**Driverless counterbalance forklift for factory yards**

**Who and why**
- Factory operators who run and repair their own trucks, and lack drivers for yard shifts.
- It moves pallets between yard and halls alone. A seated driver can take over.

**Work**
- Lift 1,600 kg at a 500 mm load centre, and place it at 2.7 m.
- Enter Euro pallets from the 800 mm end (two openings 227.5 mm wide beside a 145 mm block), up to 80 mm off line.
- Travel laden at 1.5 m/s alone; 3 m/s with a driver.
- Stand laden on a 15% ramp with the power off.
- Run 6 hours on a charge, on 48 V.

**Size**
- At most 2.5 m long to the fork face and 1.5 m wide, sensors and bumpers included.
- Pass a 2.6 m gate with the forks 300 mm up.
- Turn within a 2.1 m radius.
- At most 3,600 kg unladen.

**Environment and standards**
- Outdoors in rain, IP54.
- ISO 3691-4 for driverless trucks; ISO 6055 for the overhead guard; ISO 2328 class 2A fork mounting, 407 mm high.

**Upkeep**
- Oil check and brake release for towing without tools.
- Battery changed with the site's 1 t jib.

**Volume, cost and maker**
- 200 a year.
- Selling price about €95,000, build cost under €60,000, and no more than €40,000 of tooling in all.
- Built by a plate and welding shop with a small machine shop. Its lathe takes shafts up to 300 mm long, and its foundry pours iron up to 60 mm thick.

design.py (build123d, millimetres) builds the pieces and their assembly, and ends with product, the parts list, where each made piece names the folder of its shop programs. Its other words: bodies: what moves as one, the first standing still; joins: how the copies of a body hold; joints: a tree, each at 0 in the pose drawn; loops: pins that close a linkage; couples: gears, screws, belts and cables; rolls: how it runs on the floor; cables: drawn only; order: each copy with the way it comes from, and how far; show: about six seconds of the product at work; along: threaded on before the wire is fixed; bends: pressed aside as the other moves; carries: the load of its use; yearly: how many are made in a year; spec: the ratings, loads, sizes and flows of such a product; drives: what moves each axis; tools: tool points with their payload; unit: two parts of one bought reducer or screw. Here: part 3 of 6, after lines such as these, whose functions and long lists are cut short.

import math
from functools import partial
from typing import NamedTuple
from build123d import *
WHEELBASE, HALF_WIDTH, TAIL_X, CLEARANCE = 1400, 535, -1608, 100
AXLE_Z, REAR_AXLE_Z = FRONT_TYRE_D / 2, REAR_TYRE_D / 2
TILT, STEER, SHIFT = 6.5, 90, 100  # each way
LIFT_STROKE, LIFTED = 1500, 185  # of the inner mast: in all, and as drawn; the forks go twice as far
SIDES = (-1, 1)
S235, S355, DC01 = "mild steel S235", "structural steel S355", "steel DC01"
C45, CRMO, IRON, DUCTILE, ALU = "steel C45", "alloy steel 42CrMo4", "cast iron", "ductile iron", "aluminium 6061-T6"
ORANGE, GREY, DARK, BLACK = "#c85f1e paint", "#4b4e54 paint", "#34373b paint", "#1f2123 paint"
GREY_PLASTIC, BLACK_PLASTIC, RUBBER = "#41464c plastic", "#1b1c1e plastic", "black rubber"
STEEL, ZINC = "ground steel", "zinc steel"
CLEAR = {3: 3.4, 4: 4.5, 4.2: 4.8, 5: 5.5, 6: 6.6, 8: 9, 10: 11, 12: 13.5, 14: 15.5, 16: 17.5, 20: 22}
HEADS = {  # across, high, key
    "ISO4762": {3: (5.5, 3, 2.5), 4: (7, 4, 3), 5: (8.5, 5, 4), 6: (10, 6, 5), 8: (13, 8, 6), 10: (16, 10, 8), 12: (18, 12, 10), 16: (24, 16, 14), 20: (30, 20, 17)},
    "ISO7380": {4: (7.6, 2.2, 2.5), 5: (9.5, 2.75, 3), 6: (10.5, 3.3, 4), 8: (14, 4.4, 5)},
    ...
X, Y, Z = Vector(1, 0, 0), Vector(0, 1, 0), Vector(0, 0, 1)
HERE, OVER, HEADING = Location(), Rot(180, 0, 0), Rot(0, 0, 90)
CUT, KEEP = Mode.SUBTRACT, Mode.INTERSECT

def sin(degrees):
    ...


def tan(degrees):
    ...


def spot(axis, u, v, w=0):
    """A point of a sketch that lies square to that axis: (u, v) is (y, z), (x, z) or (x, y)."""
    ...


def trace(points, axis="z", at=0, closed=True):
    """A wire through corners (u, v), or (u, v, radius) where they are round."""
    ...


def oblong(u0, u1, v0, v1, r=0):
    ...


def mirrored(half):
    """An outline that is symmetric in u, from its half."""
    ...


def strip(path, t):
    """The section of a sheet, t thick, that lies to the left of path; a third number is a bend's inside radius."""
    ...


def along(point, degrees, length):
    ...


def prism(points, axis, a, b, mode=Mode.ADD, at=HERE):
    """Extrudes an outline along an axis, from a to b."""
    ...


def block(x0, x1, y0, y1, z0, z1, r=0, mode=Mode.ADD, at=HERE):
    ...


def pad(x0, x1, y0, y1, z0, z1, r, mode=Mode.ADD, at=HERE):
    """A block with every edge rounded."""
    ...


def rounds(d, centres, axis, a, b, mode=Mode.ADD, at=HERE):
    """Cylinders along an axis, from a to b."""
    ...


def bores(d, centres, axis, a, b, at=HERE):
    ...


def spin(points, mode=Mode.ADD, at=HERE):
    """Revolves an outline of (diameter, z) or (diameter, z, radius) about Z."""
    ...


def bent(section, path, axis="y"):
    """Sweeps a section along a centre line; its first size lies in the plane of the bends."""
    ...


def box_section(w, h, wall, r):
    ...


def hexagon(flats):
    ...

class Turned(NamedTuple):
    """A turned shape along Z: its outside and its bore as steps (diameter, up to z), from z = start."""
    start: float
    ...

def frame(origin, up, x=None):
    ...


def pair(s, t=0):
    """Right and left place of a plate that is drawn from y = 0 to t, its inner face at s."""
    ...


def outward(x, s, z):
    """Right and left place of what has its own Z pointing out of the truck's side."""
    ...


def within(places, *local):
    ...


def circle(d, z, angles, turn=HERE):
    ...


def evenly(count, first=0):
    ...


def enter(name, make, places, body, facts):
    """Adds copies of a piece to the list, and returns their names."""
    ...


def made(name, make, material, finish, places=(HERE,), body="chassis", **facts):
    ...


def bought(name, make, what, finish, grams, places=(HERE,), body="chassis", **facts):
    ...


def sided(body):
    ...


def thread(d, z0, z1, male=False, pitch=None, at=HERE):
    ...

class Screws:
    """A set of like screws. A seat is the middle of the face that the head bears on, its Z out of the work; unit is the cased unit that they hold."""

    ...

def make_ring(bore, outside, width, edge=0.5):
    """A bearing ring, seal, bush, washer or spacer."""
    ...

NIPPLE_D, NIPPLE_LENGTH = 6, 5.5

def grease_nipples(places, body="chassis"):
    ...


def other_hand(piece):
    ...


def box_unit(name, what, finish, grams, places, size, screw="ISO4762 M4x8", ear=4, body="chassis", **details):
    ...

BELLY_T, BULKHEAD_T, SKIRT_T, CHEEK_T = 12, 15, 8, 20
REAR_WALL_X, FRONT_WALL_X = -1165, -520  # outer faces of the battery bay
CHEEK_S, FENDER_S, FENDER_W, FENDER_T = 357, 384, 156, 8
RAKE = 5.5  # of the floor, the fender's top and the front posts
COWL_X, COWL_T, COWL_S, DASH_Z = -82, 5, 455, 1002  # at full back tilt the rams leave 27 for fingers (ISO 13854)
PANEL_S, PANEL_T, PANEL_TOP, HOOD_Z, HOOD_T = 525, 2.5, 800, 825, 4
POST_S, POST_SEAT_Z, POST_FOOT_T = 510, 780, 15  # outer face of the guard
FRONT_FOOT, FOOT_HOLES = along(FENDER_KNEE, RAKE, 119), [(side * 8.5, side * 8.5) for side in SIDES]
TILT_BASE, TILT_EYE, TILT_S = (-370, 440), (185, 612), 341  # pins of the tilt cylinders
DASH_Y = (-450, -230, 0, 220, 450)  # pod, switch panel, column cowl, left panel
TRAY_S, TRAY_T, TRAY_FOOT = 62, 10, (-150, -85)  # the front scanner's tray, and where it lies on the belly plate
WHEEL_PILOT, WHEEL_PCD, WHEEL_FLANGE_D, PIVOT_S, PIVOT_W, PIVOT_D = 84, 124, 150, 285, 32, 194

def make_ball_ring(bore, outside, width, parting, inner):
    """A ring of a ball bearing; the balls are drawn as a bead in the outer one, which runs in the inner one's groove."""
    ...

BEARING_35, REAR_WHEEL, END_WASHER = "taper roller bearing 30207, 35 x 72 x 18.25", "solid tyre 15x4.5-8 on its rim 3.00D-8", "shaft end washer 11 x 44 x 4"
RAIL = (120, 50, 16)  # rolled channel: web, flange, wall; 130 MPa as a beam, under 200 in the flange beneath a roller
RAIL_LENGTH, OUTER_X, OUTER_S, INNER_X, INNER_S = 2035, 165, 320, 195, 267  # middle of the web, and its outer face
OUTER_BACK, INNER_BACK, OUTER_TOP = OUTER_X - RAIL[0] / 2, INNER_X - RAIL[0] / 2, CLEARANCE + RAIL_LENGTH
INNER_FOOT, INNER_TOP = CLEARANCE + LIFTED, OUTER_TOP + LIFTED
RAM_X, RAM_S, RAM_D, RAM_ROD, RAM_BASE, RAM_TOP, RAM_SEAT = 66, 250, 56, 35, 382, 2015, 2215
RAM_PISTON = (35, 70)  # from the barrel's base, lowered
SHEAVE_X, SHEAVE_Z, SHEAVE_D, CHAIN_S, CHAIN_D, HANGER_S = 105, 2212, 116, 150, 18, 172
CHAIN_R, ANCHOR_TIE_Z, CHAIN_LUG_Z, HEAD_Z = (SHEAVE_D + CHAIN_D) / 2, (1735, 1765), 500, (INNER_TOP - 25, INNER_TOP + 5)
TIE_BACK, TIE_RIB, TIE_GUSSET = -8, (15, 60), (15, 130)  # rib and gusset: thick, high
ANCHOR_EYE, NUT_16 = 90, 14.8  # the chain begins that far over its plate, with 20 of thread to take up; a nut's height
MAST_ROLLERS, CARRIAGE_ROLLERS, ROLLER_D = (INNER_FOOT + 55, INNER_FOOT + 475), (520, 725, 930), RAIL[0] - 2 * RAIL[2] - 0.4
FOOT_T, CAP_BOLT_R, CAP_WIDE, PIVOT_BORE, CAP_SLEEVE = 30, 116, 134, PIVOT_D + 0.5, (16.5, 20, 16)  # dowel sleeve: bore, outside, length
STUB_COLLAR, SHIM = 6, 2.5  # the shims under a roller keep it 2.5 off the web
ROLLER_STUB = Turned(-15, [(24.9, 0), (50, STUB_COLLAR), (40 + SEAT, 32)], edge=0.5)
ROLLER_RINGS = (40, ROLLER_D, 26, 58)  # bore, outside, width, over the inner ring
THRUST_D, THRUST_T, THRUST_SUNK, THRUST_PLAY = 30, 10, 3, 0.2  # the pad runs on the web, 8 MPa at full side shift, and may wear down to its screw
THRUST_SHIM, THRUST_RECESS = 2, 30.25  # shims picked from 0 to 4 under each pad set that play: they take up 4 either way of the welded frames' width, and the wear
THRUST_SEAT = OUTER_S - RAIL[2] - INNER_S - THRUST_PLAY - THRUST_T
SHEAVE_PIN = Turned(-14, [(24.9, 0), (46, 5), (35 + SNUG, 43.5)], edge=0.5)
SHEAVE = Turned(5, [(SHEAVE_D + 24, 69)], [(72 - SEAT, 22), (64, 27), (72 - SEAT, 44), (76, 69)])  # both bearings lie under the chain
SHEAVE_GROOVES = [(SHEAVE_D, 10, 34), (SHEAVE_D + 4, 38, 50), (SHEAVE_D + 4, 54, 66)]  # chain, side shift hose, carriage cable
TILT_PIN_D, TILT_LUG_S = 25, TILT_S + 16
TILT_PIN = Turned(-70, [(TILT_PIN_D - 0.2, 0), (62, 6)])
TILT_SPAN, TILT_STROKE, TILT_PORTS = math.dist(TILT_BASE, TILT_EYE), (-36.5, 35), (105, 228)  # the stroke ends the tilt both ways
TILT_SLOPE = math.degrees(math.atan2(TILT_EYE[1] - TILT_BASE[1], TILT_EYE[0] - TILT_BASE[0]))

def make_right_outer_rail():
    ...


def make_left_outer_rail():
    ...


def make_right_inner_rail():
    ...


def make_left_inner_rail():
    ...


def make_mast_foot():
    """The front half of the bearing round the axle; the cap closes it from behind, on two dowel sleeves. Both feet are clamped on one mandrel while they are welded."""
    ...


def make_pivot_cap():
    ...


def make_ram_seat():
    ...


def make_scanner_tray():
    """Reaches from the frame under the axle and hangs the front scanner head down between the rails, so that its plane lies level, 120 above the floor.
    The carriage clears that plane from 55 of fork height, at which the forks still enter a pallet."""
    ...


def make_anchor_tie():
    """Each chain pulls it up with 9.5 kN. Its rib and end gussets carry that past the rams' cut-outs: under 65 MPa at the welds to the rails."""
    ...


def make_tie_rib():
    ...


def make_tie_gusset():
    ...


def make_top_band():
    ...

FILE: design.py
def make_tilt_lug():
    x, z = TILT_EYE
    with BuildPart() as lug:
        prism([(x - 40, z - 75), (x + 62, z - 55, 40), (x + 62, z + 68, 40), (x - 40, z + 68)], "y", 0, CHEEK_T)
        bores(TILT_PIN_D, [TILT_EYE], "y", 0, CHEEK_T)
        EYE_PIN_SCREWS.tap(TILT_LUGS[0], 5)
    return lug.part


def make_rail_doubler():
    with BuildPart() as plate:
        prism([(OUTER_BACK + 6, 500), (OUTER_BACK + 114, 500), (OUTER_BACK + 114, 740), (OUTER_BACK + 88, 930, 15), (OUTER_BACK + 66, 930, 15), (OUTER_BACK + 6, 830)], "y", 0, 5)
        bores(TILT_PIN_D + 1, [TILT_EYE], "y", 0, 5)
    return plate.part


def make_lug_bridge():
    with BuildPart() as bar:
        block(TILT_EYE[0] - 36, TILT_EYE[0] + 34, OUTER_S + 5, TILT_LUG_S, -7.5, 7.5)
    return bar.part


def make_tilt_pin():
    with BuildPart() as pin:
        TILT_PIN.turn()
        bores(CLEAR[8], [(0, 22)], "z", 0, 6)
    return pin.part


def make_tilt_barrel():
    with BuildPart() as barrel:
        rounds(56, [(0, 0)], "y", -15, 15)
        block(0, 70, -15, 15, -22, 22)
        rounds(80, [(0, 0)], "x", 65, 255)
        rounds(20, [(x, 0) for x in TILT_PORTS], "y", 36, 46)  # G3/8 ports, toward the truck's middle, where their tees have room under the floor
        bores(70, [(0, 0)], "x", 150 + TILT_STROKE[0], 185 + TILT_STROKE[1])
        bores(32.05, [(0, 0)], "x", 185, 255)
        bores(TILT_PIN_D, [(0, 0)], "y", -15, 15)
    return barrel.part


def make_tilt_rod():
    with BuildPart() as rod:
        rounds(69.95, [(0, 0)], "x", 150, 185)
        rounds(32, [(0, 0)], "x", 185, TILT_SPAN - 20)
        block(TILT_SPAN - 95, TILT_SPAN - 15, -15, 15, -21, 21)
        rounds(56, [(TILT_SPAN, 0)], "y", -15, 15)
        bores(TILT_PIN_D, [(TILT_SPAN, 0)], "y", -15, 15)
    return rod.part


def make_lift_barrel():
    """The piston meets the gland and ends the lift before the carriage's rollers reach their stops."""
    gland = RAM_PISTON[1] + LIFT_STROKE
    with BuildPart() as barrel:
        spin([(0, 0), (RAM_D, 0), (RAM_D, RAM_TOP - RAM_BASE), (RAM_ROD + 0.1, RAM_TOP - RAM_BASE), (RAM_ROD + 0.1, gland), (45, gland), (45, RAM_PISTON[0]), (0, RAM_PISTON[0])])
        BARREL_SCREWS.tap(RAMS[0])
    return barrel.part


def make_lift_rod():
    low, high = (LIFTED + z for z in RAM_PISTON)
    with BuildPart() as rod:
        spin([(0, low), (44.9, low), (44.9, high), (RAM_ROD, high), (RAM_ROD, RAM_SEAT - RAM_BASE), (0, RAM_SEAT - RAM_BASE)])
        ROD_SCREWS.tap(RAMS[0])
    return rod.part


def make_right_ram_clamp():
    """Draws the barrel into its saddle; held there, a ram buckles at 104 kN and carries 20."""
    with BuildPart() as clamp:
        prism(strip([(CLAMP_BACK, -SADDLE_S), (CLAMP_BACK, -OUTER_S - CLAMP_T, 32), (OUTER_BACK + 22, -OUTER_S - CLAMP_T)], CLAMP_T), "z", CLAMP_Z - 35, CLAMP_Z + 35)
        CLAMP_SCREWS.clear()
    return clamp.part


def make_ram_saddle():
    ear, horn, mouth = CLAMP_BACK + CLAMP_T + 1, RAM_X + 10, RAM_S - RAM_D / 2 - 1
    with BuildPart() as saddle:
        prism([(ear, SADDLE_S), (OUTER_BACK + 9, SADDLE_S, 8), (OUTER_BACK + 9, INNER_S), (OUTER_BACK, INNER_S), (OUTER_BACK, OUTER_S - 10), (horn, OUTER_S - 25, 5), (horn, RAM_S), (RAM_X, mouth), (ear, mouth)],
              "z", -SADDLE_T / 2, SADDLE_T / 2)
        bores(RAM_D, [(RAM_X, RAM_S)], "z", -SADDLE_T / 2, SADDLE_T / 2)
        CLAMP_SCREWS.tap(SADDLES[1])
    return saddle.part


def make_left_ram_clamp():
    return other_hand(make_right_ram_clamp())


def make_head_plate():
    with BuildPart() as plate:
        block(14, INNER_BACK, -INNER_S, INNER_S, *HEAD_Z, r=3)
        bores(12, [HEAD_WAY], "z", *HEAD_Z)
        ENCODER_HOOD_SCREWS.tap()
    return plate.part


def make_head_gusset():
    """Takes the ram's moment about the sheave, 1.9 kN m, into the head plate."""
    with BuildPart() as plate:
        prism([(HANGER_S + 15, RAM_SEAT + 20), (INNER_S + 7, RAM_SEAT + 20), (INNER_S, HEAD_Z[0]), (HANGER_S + 15, HEAD_Z[0])], "x", -7.5, 7.5)
    return plate.part


def make_inner_tie():
    with BuildPart() as bar:
        block(INNER_BACK - 15, INNER_BACK, 4 - INNER_S, INNER_S - 4, 0, 80)
    return bar.part


def make_sheave_hanger():
    with BuildPart() as hanger:
        prism([(14, HEAD_Z[0]), (14, RAM_SEAT - 10, 10), (SHEAVE_X - 30, SHEAVE_Z - 40, 25), (INNER_BACK, SHEAVE_Z - 40, 10), (INNER_BACK, HEAD_Z[0])], "y", 0, 15)
        bores(25, [(SHEAVE_X, SHEAVE_Z)], "y", 0, 15)
    return hanger.part


def make_rod_seat():
    with BuildPart() as seat:
        prism([(14, HANGER_S + 15), (INNER_BACK, HANGER_S + 15), (INNER_BACK, INNER_S), (OUTER_BACK - 5, INNER_S), (OUTER_BACK - 10, RAM_S + 32, 8), (14, RAM_S + 32, 20)], "z", -10, 10)
        bores(CLEAR[12], [(RAM_X, RAM_S)], "z", -10, 10)
    return seat.part


def make_sheave():
    with BuildPart() as sheave:
        SHEAVE.turn()
        for d, z0, z1 in SHEAVE_GROOVES:
            spin(oblong(d, 200, z0, z1), CUT)
    return sheave.part


def make_sheave_pin():
    with BuildPart() as pin:
        SHEAVE_PIN.turn()
        SHEAVE_SCREWS.tap(SHEAVES[0])
    return pin.part


def make_chain_anchor():
    with BuildPart() as anchor:
        rounds(16, [(0, 0)], "z", -52, ANCHOR_EYE - 55)
        block(-11, 11, -13, 13, ANCHOR_EYE - 55, ANCHOR_EYE, r=3)
        rounds(8, [(0, ANCHOR_EYE - 13)], "y", -15, 15)
    return anchor.part


def make_nut(d, flats, high):
    with BuildPart() as nut:
        prism(hexagon(flats), "z", 0, high)
        bores(d, [(0, 0)], "z", 0, high)
    return nut.part


def make_encoder_hood():
    with BuildPart() as hood:
        prism(strip([(-62, 85), (-62, 0, 4), (62, 0, 4), (62, 85)], 4), "x", -45, 45)
        ENCODER_HOOD_SCREWS.clear(ENCODER_HOOD_AT)
    return hood.part


def make_height_encoder():
    with BuildPart() as encoder:
        block(-40, 40, -45, 45, 0, 4, r=4)
        block(-35, 78, -24, 24, 4, 74, r=12)
        ENCODER_HOOD_SCREWS.clear(ENCODER_HOOD_AT * Pos(0, 0, 4))
    return encoder.part


CLAMP_Z, TIE_WAY, HEAD_WAY = 1885, (32, -60), (28, -70)  # the ways pass the leads of inclinometer and height encoder
CLAMP_T, SADDLE_S, SADDLE_T = 4, 199, 20
CLAMP_BACK, SADDLES = RAM_X - RAM_D / 2 - CLAMP_T, [Pos(0, 0, CLAMP_Z) * turn for turn in (OVER, HERE)]
RAMS_XY = [(RAM_X, side * RAM_S) for side in SIDES]
RAMS, MAST_FEET, TILT_LUGS = [Pos(*at, RAM_BASE) for at in RAMS_XY], within(pair(PIVOT_S + 1, FOOT_T), Pos(0, 0, AXLE_Z)), pair(TILT_LUG_S, CHEEK_T)
TILTERS = [Pos(TILT_BASE[0], side * TILT_S, TILT_BASE[1]) * Rot(0, -TILT_SLOPE, 0) for side in SIDES]
BASE_PINS, EYE_PINS = ([frame((x, side * (TILT_LUG_S + CHEEK_T), z), Y * side, -X * side) for side in SIDES] for x, z in (TILT_BASE, TILT_EYE))
SHEAVES = [frame((SHEAVE_X, side * HANGER_S, SHEAVE_Z), -Y * side, X) for side in SIDES]
MAST_STUBS = [place for side in (0, 1) for z in MAST_ROLLERS for place in outward(OUTER_X, INNER_S, z)[side:side + 1]]
FIXED_ANCHORS = [Pos(SHEAVE_X - CHAIN_R, side * CHAIN_S, ANCHOR_TIE_Z[1]) for side in SIDES]
CARRIAGE_ANCHORS = [Pos(SHEAVE_X + CHAIN_R, side * CHAIN_S, CHAIN_LUG_Z + 20) for side in SIDES]
ANCHOR_NUTS = within(FIXED_ANCHORS, HERE, Pos(0, 0, ANCHOR_TIE_Z[0] - ANCHOR_TIE_Z[1] - NUT_16)) + within(CARRIAGE_ANCHORS, HERE, Pos(0, 0, -20 - NUT_16))
ENCODER_HOOD_AT, FRONT_SCANNER_X, FRONT_SCANNER_Z = Pos(85, -70, HEAD_Z[1]), 185, 208
SLEEVE_SEATS = [(FOOT_T / 2, up * CAP_BOLT_R) for up in SIDES]
FRONT_SCANNER_AT = Pos(FRONT_SCANNER_X, 0, FRONT_SCANNER_Z) * OVER
TRAY_SCREWS = Screws("Tray screw", "ISO7380 M8x20", [Pos(x, side * 42, CLEARANCE) * OVER for x in (TRAY_FOOT[0] + 15, TRAY_FOOT[1] - 15) for side in SIDES])
FRONT_SCANNER_SCREWS = Screws("Front scanner screw", "ISO4762 M5x20", within([FRONT_SCANNER_AT], *circle(90, -TRAY_T, evenly(3), OVER)))
CAP_BOLTS = Screws("Cap bolt", "ISO4762 M16x110", [foot * frame((-75, FOOT_T / 2, up * CAP_BOLT_R), -X) for foot in MAST_FEET for up in SIDES], "mast")
BASE_PIN_SCREWS = Screws("Tilt pin screw", "ISO4762 M8x20", within(BASE_PINS, Pos(0, 22, 6)))
EYE_PIN_SCREWS = Screws("Tilt pin screw", "ISO4762 M8x20", within(EYE_PINS, Pos(0, 22, 6)), "mast")
CLAMP_SCREWS = Screws("Clamp screw", "ISO4017 M8x20", [frame((OUTER_BACK + RAIL[2] / 2, side * (OUTER_S + 4), CLAMP_Z + up * 17), Y * side) for side in SIDES for up in SIDES]
                      + [frame((CLAMP_BACK, side * (SADDLE_S + 11), CLAMP_Z), -X) for side in SIDES], "mast")
BARREL_SCREWS = Screws("Barrel screw", "ISO4017 M16x40", [Pos(*at, AXLE_Z + CAP_WIDE) * OVER for at in RAMS_XY], "mast")
ROD_SCREWS = Screws("Rod screw", "ISO4017 M12x35", [Pos(*at, RAM_SEAT + 20) for at in RAMS_XY], "inner mast")
SHEAVE_SCREWS = Screws("Sheave screw", "ISO4017 M10x20", within(SHEAVES, Pos(0, 0, 48)), "inner mast")
CARRIAGE_STOPS = Screws("Carriage stop", "ISO4762 M12x16", [frame((INNER_X, side * (INNER_S - RAIL[2]), INNER_TOP - 16), -Y * side) for side in SIDES], "inner mast")
ENCODER_HOOD_SCREWS = Screws("Height encoder screw", "ISO4762 M6x20", within([ENCODER_HOOD_AT], Pos(0, -35, 8), Pos(0, 35, 8)), "inner mast")
TILT_CYLINDER = "hydraulic cylinder 70/32 x 71.5, eyes with dry bushes for 25 mm pins, 180 bar"
LIFT_CYLINDER = "single-acting hydraulic cylinder 45/35 x 1500 with pipe-break valve, 180 bar"
ROLLER, BEARING_6207 = "mast guide roller bearing 40 x 87.6 x 26, sealed", "ball bearing 6207-2RS, 35 x 72 x 17"
SHEAVE_BEARINGS = within(SHEAVES, Pos(0, 0, 5), Pos(0, 0, 27))

made("Right outer rail", make_right_outer_rail, S355, BLACK, body="mast")
made("Left outer rail", make_left_outer_rail, S355, BLACK, body="mast")
made("Mast foot", make_mast_foot, S355, BLACK, MAST_FEET, "mast")
made("Pivot cap", make_pivot_cap, S355, BLACK, MAST_FEET, "mast")
bought("Cap sleeve", partial(make_ring, *CAP_SLEEVE), "hardened dowel sleeve 16.5 x 20 x 16", STEEL, 13, within(MAST_FEET, *(frame((-CAP_SLEEVE[2] / 2, *at), X) for at in SLEEVE_SEATS)), "mast")
made("Ram seat", make_ram_seat, S355, BLACK, body="mast")
made("Scanner tray", make_scanner_tray, S235, BLACK)
made("Anchor tie", make_anchor_tie, S355, BLACK, body="mast")
made("Tie rib", make_tie_rib, S355, BLACK, body="mast")
made("Tie gusset", make_tie_gusset, S355, BLACK, pair(OUTER_S - TIE_GUSSET[0], TIE_GUSSET[0]), "mast")
made("Top band", make_top_band, S235, BLACK, [Pos(0, 0, 2082)], "mast")
made("Rail doubler", make_rail_doubler, S355, BLACK, pair(OUTER_S, 5), "mast")
made("Lug bridge", make_lug_bridge, S355, BLACK,
     [Pos(0, 0, TILT_EYE[1] + rise) * turn for turn in (OVER, HERE) for rise in (-56, 56)], "mast")
made("Tilt lug", make_tilt_lug, S355, BLACK, TILT_LUGS, "mast")
made("Tilt pin", make_tilt_pin, CRMO, ZINC, BASE_PINS + EYE_PINS, ["chassis", "mast"])
made("Right ram clamp", make_right_ram_clamp, S235, BLACK, body="mast")
made("Left ram clamp", make_left_ram_clamp, S235, BLACK, body="mast")
made("Ram saddle", make_ram_saddle, S355, BLACK, SADDLES, "mast")
bought("Tilt barrel", make_tilt_barrel, TILT_CYLINDER, BLACK, 4900, [TILTERS[0], TILTERS[1] * OVER], sided("tilt barrel"))
bought("Tilt rod", make_tilt_rod, TILT_CYLINDER, "chrome", 3900, TILTERS, sided("tilt rod"))
bought("Lift barrel", make_lift_barrel, LIFT_CYLINDER, BLACK, 12000, RAMS, "mast", threads=BARREL_SCREWS.threads(20, RAMS[0], 1))
bought("Lift rod", make_lift_rod, LIFT_CYLINDER, "chrome", 12200, RAMS, "inner mast", threads=ROD_SCREWS.threads(20, RAMS[0], 1))
made("Right inner rail", make_right_inner_rail, S355, BLACK, body="inner mast")
made("Left inner rail", make_left_inner_rail, S355, BLACK, body="inner mast")
made("Inner tie", make_inner_tie, S355, BLACK, [Pos(0, 0, INNER_FOOT + rise) for rise in (140, 1560)], "inner mast")
made("Head plate", make_head_plate, S355, BLACK, body="inner mast")
made("Sheave hanger", make_sheave_hanger, S355, BLACK, pair(HANGER_S, 15), "inner mast")
made("Rod seat", make_rod_seat, S355, BLACK, [Pos(0, 0, RAM_SEAT + 10) * turn for turn in (OVER, HERE)], "inner mast")
made("Head gusset", make_head_gusset, S355, BLACK, [Pos(27.5, 0, 0) * Rot(0, 0, turn) for turn in (180, 0)], "inner mast")
made("Sheave pin", make_sheave_pin, S355, STEEL, SHEAVES, "inner mast")
made("Sheave", make_sheave, C45, "blackened steel", SHEAVES, sided("sheave"))
bought("Sheave bearing inner ring", partial(make_ring, 35, 47, 17), BEARING_6207, STEEL, 90, SHEAVE_BEARINGS, "inner mast")
bought("Sheave bearing outer ring", partial(make_ring, 47.1, 72, 17), BEARING_6207, STEEL, 200, SHEAVE_BEARINGS, sided("sheave"))
bought("Sheave spacer", partial(make_ring, 35.2, 45, 5), "ground spacer ring 35 x 45 x 5", STEEL, 24, within(SHEAVES, Pos(0, 0, 22)), "inner mast")
bought("Sheave washer", partial(make_ring, 11, 44, 4), END_WASHER, ZINC, 45, within(SHEAVES, Pos(0, 0, 44)), "inner mast")
bought("Chain anchor", make_chain_anchor, "leaf chain anchor bolt BL623, M16", "blackened steel", 350, FIXED_ANCHORS + CARRIAGE_ANCHORS, ["mast", "carriage"], threads=[thread(16, ANCHOR_EYE - 57, -52, True)])
enter("Anchor nut", partial(make_nut, 16, 24, NUT_16), ANCHOR_NUTS, ["mast", "carriage"], {"bought": "ISO4032 M16"})
made("Encoder hood", make_encoder_hood, S235, BLACK, [ENCODER_HOOD_AT], "inner mast")
bought("Height encoder", make_height_encoder, "draw-wire encoder 3 m, two channels, CAN, 24 V", BLACK_PLASTIC, 600, [ENCODER_HOOD_AT * Pos(0, 0, 4)], "inner mast")
INCLINOMETER_SCREWS = box_unit("Inclinometer", "inclinometer, one axis, two channels, CAN, 24 V", BLACK_PLASTIC, 120, [frame((60, 0, ANCHOR_TIE_Z[1]), Z, Y)], (50, 40, 24), "ISO4762 M4x12", body="mast")

# ================================================================ carriage, side shift and forks
CARRIAGE_X, CARRIAGE_T, CARRIAGE_S, CARRIAGE_Z, CHEEK_PLATE_S = 275, 25, 505, (465, 805), 174
SLIDE, SLIDE_PAD, SLIDE_S, SLIDE_PAD_LENGTH, SLIDE_PAD_S = (60, 40, 10), (39.4, 28, 7.1, 7.1), 490, 80, 250  # channel: web, flange, wall
ROLLER_PLATE_T = 40  # its upper arm takes the top roller's twist, and the side thrust of a shifted load
ROLLER_ARM_R = 15  # at the root of the roller plate's upper arm, on its pulled edge
CHAIN_LUG_BACK, WIRE_FINGER_W, WIRE_S, WIRE_THREAD = 150, 20, 80, 5  # the height encoder's wire ends on a finger of the right chain lug
WIRE_X = CHAIN_LUG_BACK + WIRE_FINGER_W / 2
GREASE_GAP = 6  # the pads lie in pairs, and a nipple in the channel feeds the gap between them
SLIDE_TOP = SLIDE_PAD[2] + 0.2 + SLIDE[2]
PAD_HOLES, PAD_SHIM_T = (-22, 22), 3  # shims under the lower pads, picked from 1 to 5, take up the welded frame's height and the pads' wear
SLIDE_X, BAR_X, FORK_BAR_T, SHIFT_S = CARRIAGE_X + CARRIAGE_T / 2, 317.5, 20, 525
FORK_BAR_X = BAR_X + 40
FORK_X, FORK_Z, FORK_S = FORK_BAR_X + FORK_BAR_T, 378, 250  # back of the shank, underside of the blade
FORK_T, FORK_W, FORK_LENGTH, FORK_HEIGHT = 40, 100, 1200, 535
FORK_BAR_Z = (FORK_Z + 76, FORK_Z + 76 + 407)  # ISO 2328 class 2A
LIP_T, LIP_FLANK, NOTCH, HOOK_PLAY = 16, 20, (16, 13), 0.5  # ISO 2328 class 2: the bars' lips and their flank's angle, a notch's width and depth; play under the lower bar
BARS_Z, WINDOW_S, SHIFT_LUG_T = (472, 742), 160, 25  # the barrel lies in the carriage plate's middle window
SHIFT_BORE, SHIFT_ROD_D, SHIFT_BARREL, SHIFTER_LENGTH, SHIFTER_GAP = 50, 25, (60, 310), 460, 5  # barrel: outside, length; gap to the fork plate
SHIFTER_X, SHIFTER_Z, ROD_LUG_Y = FORK_BAR_X - SHIFTER_GAP - SHIFT_BARREL[0] / 2, 655, WINDOW_S - SHIFTER_LENGTH
FORK_NOTCHES = (160, 220, FORK_S, 350, 450)  # at 220 the forks span 540 and enter a Euro pallet's 800 side with 30 to spare on each hand
BACKREST_TOP, BACKREST_RAIL, BACKREST_X, BACKREST_PITCH = 1420, 1075, 352, 150
HOOK_W, HOOK_BACK, HOOK_RISE, HOOK_LIP, HOOK_PIN_X, HOOK_PIN_D = 80, 36, 33, 13, -8, 15.5


def make_roller_stub():
    with BuildPart() as stub:
        ROLLER_STUB.turn()
        bores(THRUST_RECESS, [(0, 0)], "z", THRUST_SEAT - THRUST_SHIM, ROLLER_STUB.end)
        THRUST_SCREWS.tap(MAST_STUBS[0], THRUST_SHIM)
    return stub.part


def make_thrust_pad():
    head, across, high = THRUST_T - THRUST_SUNK, *HEADS["ISO10642"][6][:2]
    with BuildPart() as disc:
        Turned(0, [(THRUST_D, THRUST_T)], [(CLEAR[6], THRUST_T)], 0.5).turn()
        spin([(0, head - high), (6, head - high), (across, head), (across + 0.6, head), (across + 0.6, THRUST_T), (0, THRUST_T)], CUT)
    return disc.part


def make_carriage_plate():
    with BuildPart() as plate:
        prism(oblong(-CARRIAGE_S, CARRIAGE_S, CARRIAGE_Z[0] + PAD_SHIM_T, CARRIAGE_Z[1], 8), "x", CARRIAGE_X, CARRIAGE_X + CARRIAGE_T)
        for y0, y1 in ((-470, -270), (-WINDOW_S, WINDOW_S), (270, 470)):
            prism(oblong(y0, y1, 535, 730, 13), "x", CARRIAGE_X, CARRIAGE_X + CARRIAGE_T, CUT)
        PAD_SCREWS.tap()
        SHIFT_ENCODER_SCREWS.tap()
    return plate.part


def make_roller_plate():
    low, high = CARRIAGE_ROLLERS[0] - 45, CARRIAGE_ROLLERS[-1] + 45
    with BuildPart() as plate:
        prism([(150, low, 15), (250, low, 5), (250, CARRIAGE_Z[0] + 30), (CARRIAGE_X, CARRIAGE_Z[0] + 30), (CARRIAGE_X, CARRIAGE_Z[1] - 30), (250, CARRIAGE_Z[1] - 30, ROLLER_ARM_R), (245, high, 25), (150, high, 25)], "y", 0, ROLLER_PLATE_T)
        bores(25, [(INNER_X, z) for z in CARRIAGE_ROLLERS], "y", 0, ROLLER_PLATE_T)
    return plate.part


def make_chain_lug():
    """Its finger reaches under the height encoder's outlet, takes the wire's threaded end, and passes beside the scanner's tray."""
    r, edge = WIRE_FINGER_W / 2, CHAIN_S - 25
    with BuildPart() as lug:
        prism([(CHAIN_LUG_BACK, WIRE_S - r, r), (WIRE_X + r, WIRE_S - r, r), (WIRE_X + r, edge, r), (CARRIAGE_X, edge), (CARRIAGE_X, CHEEK_PLATE_S), (CHAIN_LUG_BACK, CHEEK_PLATE_S)], "z", -10, 10)
        bores(CLEAR[16], [(SHEAVE_X + CHAIN_R, CHAIN_S)], "z", -10, 10)
        bores(WIRE_THREAD, [(WIRE_X, WIRE_S)], "z", -10, 10)
    return lug.part


def slide_section(web, flange, wall, top):
    return mirrored([(web / 2, top), (web / 2, top - flange), (web / 2 - wall, top - flange), (web / 2 - wall, top - wall)])


def make_slide_pad():
    with BuildPart() as shoe:
        prism(slide_section(*SLIDE_PAD), "y", -SLIDE_PAD_LENGTH / 2, SLIDE_PAD_LENGTH / 2)
        for y in PAD_HOLES:
            spin([(0, 7.1), (14.2, 7.1), (CLEAR[6], 3.3), (CLEAR[6], 0), (0, 0)], CUT, Pos(0, y, 0))
    return shoe.part

def make_pad_shim():
    with BuildPart() as shim:
        block(0.5 - CARRIAGE_T / 2, CARRIAGE_T / 2 - 0.5, -SLIDE_PAD_LENGTH / 2, SLIDE_PAD_LENGTH / 2, -PAD_SHIM_T, 0, r=2)
        bores(CLEAR[6], [(0, y) for y in PAD_HOLES], "z", -PAD_SHIM_T, 0)
    return shim.part


def make_slide_channel():
    with BuildPart() as slide:
        prism(slide_section(*SLIDE, SLIDE_TOP), "y", -SLIDE_S, SLIDE_S)
        for place in SLIDE_NIPPLES:
            bores(NIPPLE_D, [(0, 0)], "z", -SLIDE[2], 0, place)
    return slide.part


def make_shift_bar():
    with BuildPart() as bar:
        block(BAR_X, FORK_BAR_X, -SHIFT_S, SHIFT_S, 0, 100)
        for side in SIDES:
            add([frame((BAR_X + 16, side * SHIFT_S, z), Y * side) * Solid.make_cylinder(6, 28, Plane((0, 0, -28))) for z in (20, 65)], mode=CUT)  # M12 for the backrest
    return bar.part


def fork_plate_blank():
    """The plate before it is machined."""
    low, high = FORK_BAR_Z
    with BuildPart() as blank:
        prism(oblong(-SHIFT_S, SHIFT_S, low, high, 6), "x", FORK_BAR_X, FORK_BAR_X + FORK_BAR_T)
        for y0, y1 in ((-485, -335), (-165, 165), (335, 485)):
            prism(oblong(y0, y1, BARS_Z[0] + 108, BARS_Z[1] - 8, 10), "x", FORK_BAR_X, FORK_BAR_X + FORK_BAR_T, CUT)
        for y in (side * s for side in SIDES for s in FORK_NOTCHES):
            block(FORK_BAR_X, FORK_BAR_X + FORK_BAR_T, y - NOTCH[0] / 2, y + NOTCH[0] / 2, high - NOTCH[1], high, mode=CUT)
        CAMERA_SCREWS.tap()
    return blank.part


def make_fork_plate():
    """ISO 2328 class 2A bars, notched for the forks' pins."""
    step = FORK_BAR_T - LIP_T
    with BuildPart() as plate:
        add(fork_plate_blank())
        for edge, inward in zip(FORK_BAR_Z, (1, -1)):
            prism([(FORK_BAR_X, edge), (FORK_BAR_X + step, edge), (FORK_BAR_X, edge + inward * step / tan(LIP_FLANK))], "y", -SHIFT_S, SHIFT_S, CUT)
    return plate.part


def shifter_lug(reach, root, tip):
    """Stands on a plate and takes an end of the cylinder that far from it; root and tip are half heights."""
    with BuildPart() as lug:
        prism([(0, -root), (reach + 18, -tip, 6), (reach + 18, tip, 6), (0, root)], "y", 0, SHIFT_LUG_T)
        bores(CLEAR[16], [(reach, 0)], "y", 0, SHIFT_LUG_T)
    return lug.part


def make_shift_lug():
    return shifter_lug(SHIFTER_X - CARRIAGE_X - CARRIAGE_T, 45, 35)


def make_rod_lug():
    return shifter_lug(FORK_BAR_X - SHIFTER_X, 72, 62)


def make_shift_barrel():
    """The pads bear 85 kN in all: greased they take 13 kN to slide and run dry 25.5, and the cylinder pulls 26.5 at the relief."""
    d, length = SHIFT_BARREL
    with BuildPart() as barrel:
        Turned(0, [(d, length)]).turn()
        bores(SHIFT_BORE, [(0, 0)], "z", PISTON[0] - SHIFT, PISTON[1] + SHIFT)
        bores(SHIFT_ROD_D + 0.1, [(0, 0)], "z", PISTON[1], length)
        SHIFT_BASE_BOLT.tap(SHIFTER_AT)
    return barrel.part


def make_shift_rod():
    """Its self-aligning coupler lets the fork frame settle on its pads without bending the rod; the coupler's ball is not drawn"""
    with BuildPart() as rod:
        Turned(PISTON[0], [(SHIFT_BORE - 0.1, PISTON[1]), (SHIFT_ROD_D, SHIFTER_LENGTH - 45), (36, SHIFTER_LENGTH)], edge=0.5).turn()
        SHIFT_ROD_BOLT.tap(SHIFTER_AT)
    return rod.part


PISTON = (145, 170)  # from the barrel's base, with the forks in the middle
FORK_TIP = FORK_T + FORK_LENGTH
FORK_WINDOW, WINDOW_D, TIP_T, TIP_TAPER = FORK_TIP - 75, 50, 26, 120
TIP_EYE, TIP_SENSOR, TIP_SUNK = frame((FORK_TIP, 0, FORK_T - TIP_T / 2), X), (12, 45, 1), 3  # the sensor's thread, length and pitch; its lens lies behind the tip
FORK_BORE_D, FORK_BORE = 6, [(0, FORK_T / 2), (FORK_WINDOW, FORK_T - TIP_T / 2)]  # for the tip sensor's lead
HEEL_WAY_D, HEEL_WAY = 14, (24, FORK_T / 2)  # that lead leaves sideways, on the heel's neutral line
HEEL_SWITCH, HEEL_EYE_Z, HEEL_HOLES = (32, 20, 75), FORK_T + 22, [(FORK_T / 2, 85), (FORK_T / 2, 112)]  # the eye looks at the middle of a pallet's 44 of boards


def make_fork():
    """A fork maker's arm, bent from flat bar and upset at the heel: 155 MPa there, with no hole in its tension face."""
    slot, (start, end) = LIP_T + 0.5, (spot("y", *at) for at in FORK_BORE)
    with BuildPart() as fork:
        prism([(0, 0, 30), (FORK_TIP - TIP_TAPER, 0, 300), (FORK_TIP, FORK_T - TIP_T), (FORK_TIP, FORK_T), (FORK_T, FORK_T, 20), (FORK_T, FORK_HEIGHT), (0, FORK_HEIGHT)], "y", -FORK_W / 2, FORK_W / 2)
        for hook in HOOKS:
            prism([(0, 0), (0, HOOK_RISE), (-HOOK_BACK, HOOK_RISE, 5), (-HOOK_BACK, -HOOK_LIP), (-slot - HOOK_LIP * tan(LIP_FLANK), -HOOK_LIP), (-slot, 0)], "y", -HOOK_W / 2, HOOK_W / 2, at=hook)
        bores(HOOK_PIN_D, [(HOOK_PIN_X, 0)], "z", 0, HOOK_RISE, HOOKS[0])
        bores(WINDOW_D, [(FORK_WINDOW, 0)], "z", 0, FORK_T)  # window, in which the tip sensor is plugged
        bores(TIP_SENSOR[0], [(0, 0)], "z", FORK_WINDOW - FORK_TIP, 0, TIP_EYE)
        bores(FORK_BORE_D, [(0, 0)], "z", 0, (end - start).length, frame(start, end - start))
        bores(HEEL_WAY_D, [HEEL_WAY], "y", -FORK_W / 2, FORK_W / 2)
        for place in FORKS:  # on both flanks, so that one fork serves either side
            HEEL_SCREWS.tap(place)
    return fork.part


def make_fork_pin():
    with BuildPart() as pin:
        rounds(HOOK_PIN_D - 0.1, [(0, 0)], "z", -10, HOOK_RISE)
        block(-14, 7, -10, 10, HOOK_RISE, HOOK_RISE + 22, r=5)
        add(Pos(0.9 - HOOK_PIN_D / 2, 0, -1.4) * Solid.make_sphere(1.5))  # sprung ball, under the hook
    return pin.part


def make_tip_sensor():
    d, length, _ = TIP_SENSOR
    with BuildPart() as sensor:
        Turned(-length, [(d, 0)], edge=0.5).turn()
        bores(d - 3, [(0, 0)], "z", -1, 0)  # lens
    return sensor.part


def make_heel_switch():
    """On the shank's inner flank, 4 behind its face: it goes with the fork from notch to notch."""
    (deep, wide, high), front = HEEL_SWITCH, FORK_T - 4
    with BuildPart() as switch:
        prism(oblong(front - deep, front, HEEL_EYE_Z - 12, HEEL_EYE_Z - 12 + high, 3), "y", -wide / 2, wide / 2)
        bores(12, [(0, HEEL_EYE_Z)], "x", front - 2, front)
        bores(CLEAR[4], HEEL_HOLES, "y", -wide / 2, wide / 2)
    return switch.part


def backrest_line():
    return [(-SHIFT_S - 5, FORK_BAR_Z[0]), (-SHIFT_S - 5, BACKREST_TOP - 5, 110), (SHIFT_S + 5, BACKREST_TOP - 5, 110), (SHIFT_S + 5, FORK_BAR_Z[0])]


def make_backrest_hoop():
    with BuildPart() as hoop:
        bent(Face(trace(oblong(-5, 5, -35, 35))), backrest_line(), "x")
        BACKREST_BOLTS.clear(BACKREST_AT)
    return hoop.part


def make_backrest_rail():
    with BuildPart() as bar:
        block(-15, 15, -SHIFT_S, SHIFT_S, -10, 0)
    return bar.part


def make_backrest_bar():
    with BuildPart() as bar:
        block(-15, 15, -4, 4, BACKREST_RAIL, BACKREST_TOP - 10)
    return bar.part


def make_backrest_stiffener():
    with BuildPart() as bar:
        block(-4, 4, -15, 15, FORK_BAR_Z[1], 1235)
    return bar.part


CARRIAGE_STUBS = [place for side in (0, 1) for z in CARRIAGE_ROLLERS for place in outward(INNER_X, CHEEK_PLATE_S + ROLLER_PLATE_T, z)[side:side + 1]]
SLIDES = [Pos(SLIDE_X, 0, CARRIAGE_Z[1]), Pos(SLIDE_X, 0, CARRIAGE_Z[0]) * OVER]
SLIDE_PADS = within(SLIDES, *(Pos(0, side * SLIDE_PAD_S + half * (SLIDE_PAD_LENGTH + GREASE_GAP) / 2, 0) for side in SIDES for half in SIDES))
SLIDE_NIPPLES = [Pos(0, side * SLIDE_PAD_S, SLIDE_TOP) for side in SIDES]
SHIFTER_AT, BACKREST_AT = frame((SHIFTER_X, WINDOW_S, SHIFTER_Z), -Y, X), Pos(BACKREST_X, 0, 0)
SHIFT_ENCODER_AT = frame((CARRIAGE_X + CARRIAGE_T, 228, 713), X, Y)
FORKS = [Pos(FORK_X, side * FORK_S, FORK_Z) for side in SIDES]
HEELS = [fork * Pos(0, -side * (FORK_W + HEEL_SWITCH[1]) / 2, 0) for fork, side in zip(FORKS, SIDES)]
HEEL_SCREWS = Screws("Heel switch screw", "ISO4762 M4x30", [heel * frame((x, -side * HEEL_SWITCH[1] / 2, z), -Y * side) for heel, side in zip(HEELS, SIDES) for x, z in HEEL_HOLES], "fork frame")
FORK_THREADS = [thread(TIP_SENSOR[0], 0, FORK_WINDOW + WINDOW_D / 2 - FORK_TIP, pitch=TIP_SENSOR[2], at=TIP_EYE),
                *(thread(4, 0, -12, at=frame((x, side * FORK_W / 2, z), Y * side)) for side in SIDES for x, z in HEEL_HOLES)]
HOOKS = [Pos(0, 0, FORK_BAR_Z[1] - FORK_Z), Pos(0, 0, FORK_BAR_Z[0] - HOOK_PLAY - FORK_Z) * OVER]
PAD_SCREWS = Screws("Pad screw", "ISO10642 M6x20", within(SLIDE_PADS, *(Pos(0, y, 6.7) for y in PAD_HOLES)), "carriage")
SHIFT_BASE_BOLT = Screws("Shift bolt", "ISO4762 M16x50", [frame((SHIFTER_X, WINDOW_S + SHIFT_LUG_T, SHIFTER_Z), Y)], "carriage")
SHIFT_ROD_BOLT = Screws("Shift bolt", "ISO4762 M16x50", [frame((SHIFTER_X, ROD_LUG_Y - SHIFT_LUG_T, SHIFTER_Z), -Y)], "fork frame")
BACKREST_BOLTS = Screws("Backrest bolt", "ISO4017 M12x30", [frame((BAR_X + 16, side * (SHIFT_S + 10), z), Y * side) for side in SIDES for z in (BARS_Z[0] + 20, BARS_Z[1] + 20, BARS_Z[1] + 65)], "fork frame")
SHIFT_CYLINDER = "hydraulic cylinder 50/25 x 200, tapped base, self-aligning rod coupler for 2 of offset and 5 degrees, 180 bar"
ROLLERS = within(MAST_STUBS + CARRIAGE_STUBS, Pos(0, 0, STUB_COLLAR + SHIM))
ROLLER_BODIES = ["inner mast"] * len(MAST_STUBS) + ["carriage"] * len(CARRIAGE_STUBS)
THRUST_PADS = within(MAST_STUBS + CARRIAGE_STUBS, Pos(0, 0, THRUST_SEAT))
THRUST_SCREWS = Screws("Pad screw", "ISO10642 M6x20", within(THRUST_PADS, Pos(0, 0, THRUST_T - THRUST_SUNK)), ROLLER_BODIES)

made("Roller stub", make_roller_stub, S355, STEEL, MAST_STUBS + CARRIAGE_STUBS, ROLLER_BODIES)
bought("Roller", partial(make_ball_ring, *ROLLER_RINGS, False), ROLLER, STEEL, 630, ROLLERS, [f"roller {k + 1}" for k in range(len(ROLLERS))])
bought("Roller inner ring", partial(make_ball_ring, *ROLLER_RINGS, True), ROLLER, STEEL, 250, ROLLERS, ROLLER_BODIES)
bought("Thrust pad", make_thrust_pad, "graphite-plugged bronze thrust disc 30 x 10, countersunk for M6", "bronze", 50, THRUST_PADS, ROLLER_BODIES, material="phosphor bronze")
bought("Thrust shim", partial(make_ring, 22, THRUST_D, THRUST_SHIM, 0.2), "pack of shims DIN 988, 22 x 30, 2 as drawn", STEEL, 5, within(THRUST_PADS, Pos(0, 0, -THRUST_SHIM)), ROLLER_BODIES)
bought("Roller shim", partial(make_ring, 40.1, 50, SHIM, 0.2), "pack of shims DIN 988, 40 x 50, 2.5 as drawn", STEEL, 14, within(ROLLERS, Pos(0, 0, -SHIM)), ROLLER_BODIES)
made("Carriage plate", make_carriage_plate, S355, BLACK, body="carriage")
made("Roller plate", make_roller_plate, S355, BLACK, pair(CHEEK_PLATE_S, ROLLER_PLATE_T), "carriage")
made("Chain lug", make_chain_lug, S355, BLACK, [Pos(0, 0, CHAIN_LUG_Z + 10) * turn for turn in (OVER, HERE)], "carriage")
made("Slide pad", make_slide_pad, "acetal (POM)", "white plastic", SLIDE_PADS, "carriage")
made("Pad shim", make_pad_shim, S235, ZINC, SLIDE_PADS[4:], "carriage")
made("Shift lug", make_shift_lug, S355, BLACK, [Pos(CARRIAGE_X + CARRIAGE_T, WINDOW_S, SHIFTER_Z)], "carriage")
made("Rod lug", make_rod_lug, S355, BLACK, [Pos(FORK_BAR_X, ROD_LUG_Y, SHIFTER_Z) * Rot(0, 0, 180)], "fork frame")
made("Slide channel", make_slide_channel, S355, BLACK, SLIDES, "fork frame")
SHIFT_NIPPLES = grease_nipples(within(SLIDES, *SLIDE_NIPPLES), "fork frame")
made("Shift bar", make_shift_bar, S355, BLACK, [Pos(0, 0, z) for z in BARS_Z], "fork frame")
made("Fork plate", make_fork_plate, S355, BLACK, body="fork frame")
bought("Shift barrel", make_shift_barrel, SHIFT_CYLINDER, BLACK, 3200, [SHIFTER_AT], "carriage", threads=SHIFT_BASE_BOLT.threads(SHIFT_LUG_T, SHIFTER_AT))
bought("Shift rod", make_shift_rod, SHIFT_CYLINDER, "chrome", 1650, [SHIFTER_AT], "fork frame", threads=SHIFT_ROD_BOLT.threads(SHIFT_LUG_T, SHIFTER_AT))
bought("Fork", make_fork, "fork arm ISO 2328 class 2A, 100 x 40 x 1200, 1000 kg at 500, proof tested to ISO 2330, with hooks, tip window, sensor threads and cable bore", "#2b2c2c paint", 54500, FORKS, "fork frame",
       material=CRMO, threads=FORK_THREADS)
bought("Fork pin", make_fork_pin, "detent pin 15.4 x 33 with sprung ball", ZINC, 85, within(FORKS, HOOKS[0] * Pos(HOOK_PIN_X, 0, 0)), "fork frame")
bought("Tip sensor", make_tip_sensor, "time-of-flight photocell, barrel M12x1 x 45, 1 m range, 24 V, IP67", "stainless steel", 25, within(FORKS, TIP_EYE * Pos(0, 0, -TIP_SUNK)), "fork frame",
       threads=[thread(TIP_SENSOR[0], 0, -TIP_SENSOR[1], True, TIP_SENSOR[2])])
bought("Heel switch", make_heel_switch, "photoelectric load detection switch, 60 mm range, 24 V, IP67, with a socket for a second sensor", "#d9b514 plastic", 70, HEELS, "fork frame")
made("Backrest hoop", make_backrest_hoop, S235, BLACK, [BACKREST_AT], "fork frame")
made("Backrest rail", make_backrest_rail, S235, BLACK, [Pos(BACKREST_X + 20, 0, BACKREST_RAIL)], "fork frame")
made("Backrest bar", make_backrest_bar, S235, BLACK, [Pos(BACKREST_X + 20, BACKREST_PITCH * (k - 2.5), 0) for k in range(6)], "fork frame")
made("Backrest stiffener", make_backrest_stiffener, S235, BLACK, [Pos(BACKREST_X - 25, side * (SHIFT_S - 15), 0) for side in SIDES], "fork frame")
CAMERA_SCREWS = box_unit("Pallet camera", "3D pallet camera, Ethernet, 24 V 8 W", BLACK_PLASTIC, 600, [frame((FORK_BAR_X + FORK_BAR_T, 0, 515), X, Y)], (130, 50, 34), "ISO4762 M5x12", body="fork frame", eyes=[(-40, 20), (40, 20)])
SHIFT_ENCODER_SCREWS = box_unit("Shift encoder", "absolute draw-wire encoder 0.75 m, CAN, 24 V", BLACK_PLASTIC, 140, [SHIFT_ENCODER_AT], (50, 36, 34), "ISO4762 M4x12", body="carriage")

# ================================================================ overhead guard
POST, POST_WALL, POST_R, REAR_POST, REAR_POST_R = 50, 5, 7, (60, 40), 8
ROOF_Z, ROOF_END_X, POST_LEAN, ROOF_BEND = 2005, -1292, 19.5, 400  # middle of the roof rails
ROOF_TOP, ROOF_UNDER, POST_IN = ROOF_Z + POST / 2, ROOF_Z - POST / 2, POST_S - POST
POST_KNEE = (FRONT_FOOT[0] - (1190 - FRONT_FOOT[1]) * tan(RAKE), 1190)
POST_BROW = (POST_KNEE[0] - (ROOF_Z - POST_KNEE[1]) * tan(POST_LEAN), ROOF_Z)
FRONT_POST_LINE = [FRONT_FOOT, (*POST_KNEE, 1500), (*POST_BROW, ROOF_BEND), (ROOF_END_X, ROOF_Z)]
BROW_CENTRE = (POST_BROW[0] - ROOF_BEND * tan((90 - POST_LEAN) / 2), ROOF_Z - ROOF_BEND)
BROW_AT = Pos(BROW_CENTRE[0], 0, BROW_CENTRE[1]) * Rot(0, 52, 0) * Pos(0, 0, ROOF_BEND + 12)  # the tie across the brow: X down the slope
REAR_POST_FOOT, REAR_POST_BOW, REAR_POST_HEAD, REAR_POST_S = (-1256, POST_SEAT_Z + 8), (-1368, 1365, 2600), (-1246, ROOF_UNDER - 7), POST_S - REAR_POST[1] / 2
REAR_POST_LINE = [REAR_POST_FOOT, REAR_POST_BOW, REAR_POST_HEAD]
SLAT_PITCH, SLAT_DEPTH, SLAT_T = 115, 40, 8
ROOF_STRUTS = [Pos(x, 0, ROOF_Z - 14) for x in (-1012, -886)]  # let into the slats
POST_BACK = Pos(POST_KNEE[0], 0, POST_KNEE[1]) * Rot(0, -POST_LEAN, 0) * Pos(-POST / 2, 0, 0)  # rear face of the posts' upper straight
HANDLE_LINE = [(0, 185), (-68, 185, 32), (-68, 505, 32), (0, 505)]


def make_right_front_post():
    with BuildPart() as post:
        bent(box_section(POST, POST, POST_WALL, POST_R), FRONT_POST_LINE)
        for screws in (ROOF_PLATE_SCREWS, SIDE_SPOT_SCREWS, PROJECTOR_SCREWS):
            screws.tap(FRONT_POSTS[0])
    return post.part


def make_left_front_post():
    return other_hand(make_right_front_post())


def rear_post(k):
    """The right (0) or left (1) post, with the holes for its stop button."""
    bent(box_section(*REAR_POST, POST_WALL, REAR_POST_R), REAR_POST_LINE)
    POST_BUTTON_SCREWS.tap(REAR_POSTS[k])
    bores(12, [POST_BUTTON], "y", *sorted((0, SIDES[k] * REAR_POST[1] / 2)))


def make_left_rear_post():
    with BuildPart() as post:
        rear_post(1)
    return post.part


def make_right_rear_post():
    with BuildPart() as post:
        rear_post(0)
        STATUS_LAMP_SCREWS.tap(REAR_POSTS[0])
        bores(12, [STATUS_LAMP], "y", -REAR_POST[1] / 2, 0)
    return post.part


def post_window(at, y, z0, z1):
    block(at[0] - 32.5, at[0] + 32.5, y - REAR_POST[1] / 2, y + REAR_POST[1] / 2, z0, z1, r=POST_R, mode=CUT)


def make_rear_foot():
    with BuildPart() as foot:
        block(-1300, REAR_WALL_X - 12, -31, 31, POST_SEAT_Z, POST_SEAT_Z + POST_FOOT_T, r=4)
        post_window((REAR_POST_FOOT[0], 0), 0, POST_SEAT_Z, POST_SEAT_Z + POST_FOOT_T)
        REAR_FOOT_BOLTS.clear(REAR_POSTS[0])
    return foot.part


def make_front_foot():
    half = POST / 2 - POST_WALL
    with BuildPart() as plug:
        block(-half, half, -half, half, 0, 20, r=2.5)
        bores(12, FOOT_HOLES, "z", 0, 20)
    return plug.part


def make_roof_rear_plate():
    with BuildPart() as plate:
        block(ROOF_END_X, -1198, -POST_S - 10, POST_S + 10, ROOF_UNDER - 15, ROOF_UNDER, r=10)
        for side in SIDES:
            post_window(REAR_POST_HEAD, side * REAR_POST_S, ROOF_UNDER - 15, ROOF_UNDER)
    return plate.part


def make_roof_beam():
    with BuildPart() as beam:
        extrude(Plane.XZ.offset(POST_IN) * box_section(POST, POST, POST_WALL, POST_R), amount=2 * POST_IN, dir=Y)
        TAIL_LAMP_SCREWS.tap(ROOF_BEAM_AT)
    return beam.part


def make_slat():
    top, sweep = ROOF_BEND + SLAT_DEPTH / 2, 57
    knee = (BROW_CENTRE[0] + top * tan(sweep / 2), BROW_CENTRE[1] + top)
    with BuildPart() as slat:
        prism(strip([along(knee, -sweep, top * tan(sweep / 2)), (*knee, top - SLAT_DEPTH), (ROOF_END_X + POST, knee[1])], SLAT_DEPTH), "y", -SLAT_T / 2, SLAT_T / 2)
        block(-40, 60, -10, 10, 0, 30, mode=CUT, at=BROW_AT)
        for place in ROOF_STRUTS:
            block(-15.4, 15.4, -10, 10, -10, 0, mode=CUT, at=place)
    return slat.part


def make_brow_tie():
    with BuildPart() as bar:
        block(-40, 40, -POST_IN, POST_IN, 0, 10)
    return bar.part


def make_roof_strut():
    with BuildPart() as bar:
        block(-15, 15, -POST_IN, POST_IN, -8, 0)
    return bar.part


def make_grab_handle():
    with BuildPart() as handle:
        bent(Face(Wire.make_circle(9)), HANDLE_LINE)
    return handle.part


def make_lamp_guard():
    with BuildPart() as guard:
        prism([(-385, 1800), (-118, 1800, 18), (-84, 1522, 22), (-160, 1512, 18), (-226, 1700, 20), (-232, 1780, 8), (-378, 1780)], "y", 0, 5)
        prism([(-192, 1778, 8), (-136, 1778, 8), (-129, 1718, 8), (-192, 1718, 8)], "y", 0, 5, CUT)
        prism([(-188, 1672, 10), (-124, 1672, 10), (-107, 1540, 10), (-146, 1536, 10)], "y", 0, 5, CUT)
        INDICATOR_SCREWS.clear(LAMP_GUARDS[0])
        HEAD_LAMP_SCREWS.clear(LAMP_GUARDS[0])
    return guard.part


def make_indicator():
    with BuildPart() as lamp:
        pad(-30, 30, -38, 38, 14, 84, 12)
        block(-20, 4, -32, 32, 0, 20, r=4)
        INDICATOR_SCREWS.tap(INDICATORS[0])
    return lamp.part


def make_head_lamp():
    with BuildPart() as lamp:
        pad(-24, 24, -58, 58, 4, 100, 14)
        block(-28, 28, -90, 90, 0, 16, r=8)
        block(-40, 40, -70, 70, 0, 4, mode=CUT)
        HEAD_LAMP_SCREWS.tap(HEAD_LAMPS[0])
    return lamp.part


def make_visor():
    with BuildPart() as visor:
        prism(strip([(0, 10), (62, 10, 4), along((62, 10), -21, 150)], 4), "y", -445, -195)
        bores(6.6, [(u, y) for u in (25, 55) for y in (-300, -330, -360)], "z", -1, 5, VISOR_FACE)
        MIRROR_SCREWS.tap(BROW_AT)
    return visor.part


def make_mirror_head():
    with BuildPart() as head:
        block(-14, 14, -75, 10, -4, 0, r=4)
        pad(-20, 20, 0, 140, -16, 0, 5)
        MIRROR_SCREWS.clear(MIRROR_AT)
    return head.part


FRONT_POSTS, REAR_POSTS, LAMP_GUARDS = pair(POST_S - POST / 2), pair(REAR_POST_S), pair(POST_S, 5)
FRONT_FEET = within(FRONT_POSTS, Pos(FRONT_FOOT[0], 0, FRONT_FOOT[1]) * Rot(0, -RAKE, 0))
ROOF_BEAM_AT, VISOR_FACE = Pos(ROOF_END_X + POST / 2, 0, ROOF_Z), Pos(62, 0, 10) * Rot(0, 21, 0)
MIRROR_AT = BROW_AT * VISOR_FACE * Pos(125, -190, 0)
INDICATORS, HEAD_LAMPS = ([frame((x, side * POST_S, z), -Y * side, X) for side in SIDES] for x, z in ((-202, 1745), (-140, 1610)))
FRONT_FOOT_BOLTS = Screws("Front foot bolt", "ISO4762 M12x25", within(FRONT_FEET, *(Pos(*at, -FENDER_T) * OVER for at in FOOT_HOLES)))
REAR_FOOT_BOLTS = Screws("Rear foot bolt", "ISO4762 M12x30", [Pos(-1200, side * REAR_POST_S + v, POST_SEAT_Z + POST_FOOT_T) for side in SIDES for v in (-13, 13)])
INDICATOR_SCREWS = Screws("Front lamp screw", "ISO7380 M5x16", within(INDICATORS, *(Pos(-8, v, -5) * OVER for v in (-22, 22))), finish="blackened steel")
HEAD_LAMP_SCREWS = Screws("Front lamp screw", "ISO7380 M5x16", within(HEAD_LAMPS, *(Pos(8, v, -5) * OVER for v in (-83, 83))), finish="blackened steel")
MIRROR_SCREWS = Screws("Mirror screw", "ISO7380 M4x8", within([MIRROR_AT], *(Pos(0, v, -4) * OVER for v in (-62, -25))), finish="blackened steel")

made("Right front post", make_right_front_post, S235, DARK, FRONT_POSTS[:1])
made("Left front post", make_left_front_post, S235, DARK, FRONT_POSTS[1:])
made("Right rear post", make_right_rear_post, S235, GREY, REAR_POSTS[:1])
made("Left rear post", make_left_rear_post, S235, GREY, REAR_POSTS[1:])
made("Front foot", make_front_foot, S355, DARK, FRONT_FEET)
made("Rear foot", make_rear_foot, S355, DARK, REAR_POSTS)
made("Roof rear plate", make_roof_rear_plate, S235, DARK)
made("Roof beam", make_roof_beam, S235, DARK, [ROOF_BEAM_AT])
made("Brow tie", make_brow_tie, S235, DARK, [BROW_AT])
made("Slat", make_slat, S235, DARK, [Pos(0, SLAT_PITCH * k, 0) for k in range(-3, 4)])
made("Roof strut", make_roof_strut, S235, DARK, ROOF_STRUTS)
made("Grab handle", make_grab_handle, S235, DARK, [FRONT_POSTS[1] * POST_BACK])
made("Lamp guard", make_lamp_guard, S235, DARK, LAMP_GUARDS)
made("Visor", make_visor, S235, GREY, [BROW_AT])
bought("Indicator", make_indicator, "LED direction indicator 12 V 3 W", "#b8500f plastic", 160, INDICATORS, threads=INDICATOR_SCREWS.threads(5, INDICATORS[0], 2))
bought("Head lamp", make_head_lamp, "LED head lamp 12 V 18 W", BLACK_PLASTIC, 480, HEAD_LAMPS, threads=HEAD_LAMP_SCREWS.threads(5, HEAD_LAMPS[0], 2))
bought("Mirror", make_mirror_head, "rear view mirror 140 x 40", BLACK_PLASTIC, 110, [MIRROR_AT])

# ================================================================ seat, dash and column
SEAT_AT, SEAT_W = Pos(-900, 30, HOOD_Z + HOOD_T), 470
RECLINER, RECLINER_D, BACK_FOLDS = (-180, 205), 140, 35  # the back folds forward to clear the cabinet when the hood is raised
ARMREST_AT = SEAT_AT * Pos(0, -SEAT_W / 2 - 10, 0)
COLUMN_Y, COLUMN_LEAN, WHEEL_LEAN, COLUMN, HANDWHEEL_D = (DASH_Y[2] + DASH_Y[3]) / 2, 39, 25, 50, 280
COLUMN_FOOT, COLUMN_FOOT_T, COLUMN_LENGTH = (-65, 850), 10, 535  # the column is measured from a point on its axis ahead of the cowl
COLUMN_START = (COLUMN_FOOT[0] - COWL_X + COLUMN_FOOT_T) / sin(COLUMN_LEAN)
COLUMN_AT = Pos(COLUMN_FOOT[0], COLUMN_Y, COLUMN_FOOT[1]) * Rot(0, -COLUMN_LEAN, 0)
HEAD_AT = COLUMN_AT * Pos(0, 0, COLUMN_LENGTH) * Rot(0, COLUMN_LEAN - WHEEL_LEAN, 0)
DASH_T, TRIM_WALL, SWITCH_D = 3, 3, 22
DASH_LINE = [(COWL_X - 8, DASH_Z + DASH_T), (-258, DASH_Z + DASH_T, 14), (-250, 930, 30), (-150, 835, 30), (COWL_X - 1, 828)]
SWITCH_LINE = [*DASH_LINE[:2], (-251, 945, 20), (COWL_X - 1, 905)]
STALK_AT, KEY_AT = COLUMN_AT * frame((0, -72, 408), -Y, X), frame((-124, DASH_Y[2] + 1.3, 880), -Y, X)
DISPLAY_AT = Pos(-272, (DASH_Y[0] + DASH_Y[1]) / 2, 992) * Rot(0, -50, 0)
SWITCHES = [Pos(-190, y, DASH_Z + DASH_T) for y in (-190, -150, -110)]


def make_seat():
    half = SEAT_W / 2
    with BuildPart() as seat:
        block(-190, 190, -165, 165, 0, 140, r=30)
        for k in range(4):  # bellows of the suspension
            pad(-215, 212, -200, 200, 14 + 30 * k, 38 + 30 * k, 11)
        pad(-190, 255, -half + 10, half - 10, 135, 228, 40)
        for side in SIDES:
            pad(-170, 225, side * (half - 45) - 40, side * (half - 45) + 40, 165, 250, 34)  # bolsters
        rounds(RECLINER_D, [RECLINER], "y", -half - 2, half + 2)
        block(-130, 10, -half - 10, -half + 30, 125, 235, r=6)  # takes the armrest
        block(-130, 10, half - 30, half + 10, 125, 235, r=6)  # takes the belt's reel
        rounds(12, [(-150, 45)], "x", 200, 290)  # slide lever
        BELT_BOLTS.tap(SEAT_AT)
        SEAT_SCREWS.tap(SEAT_AT)
        ARMREST_SCREWS.tap(SEAT_AT)
    return seat.part
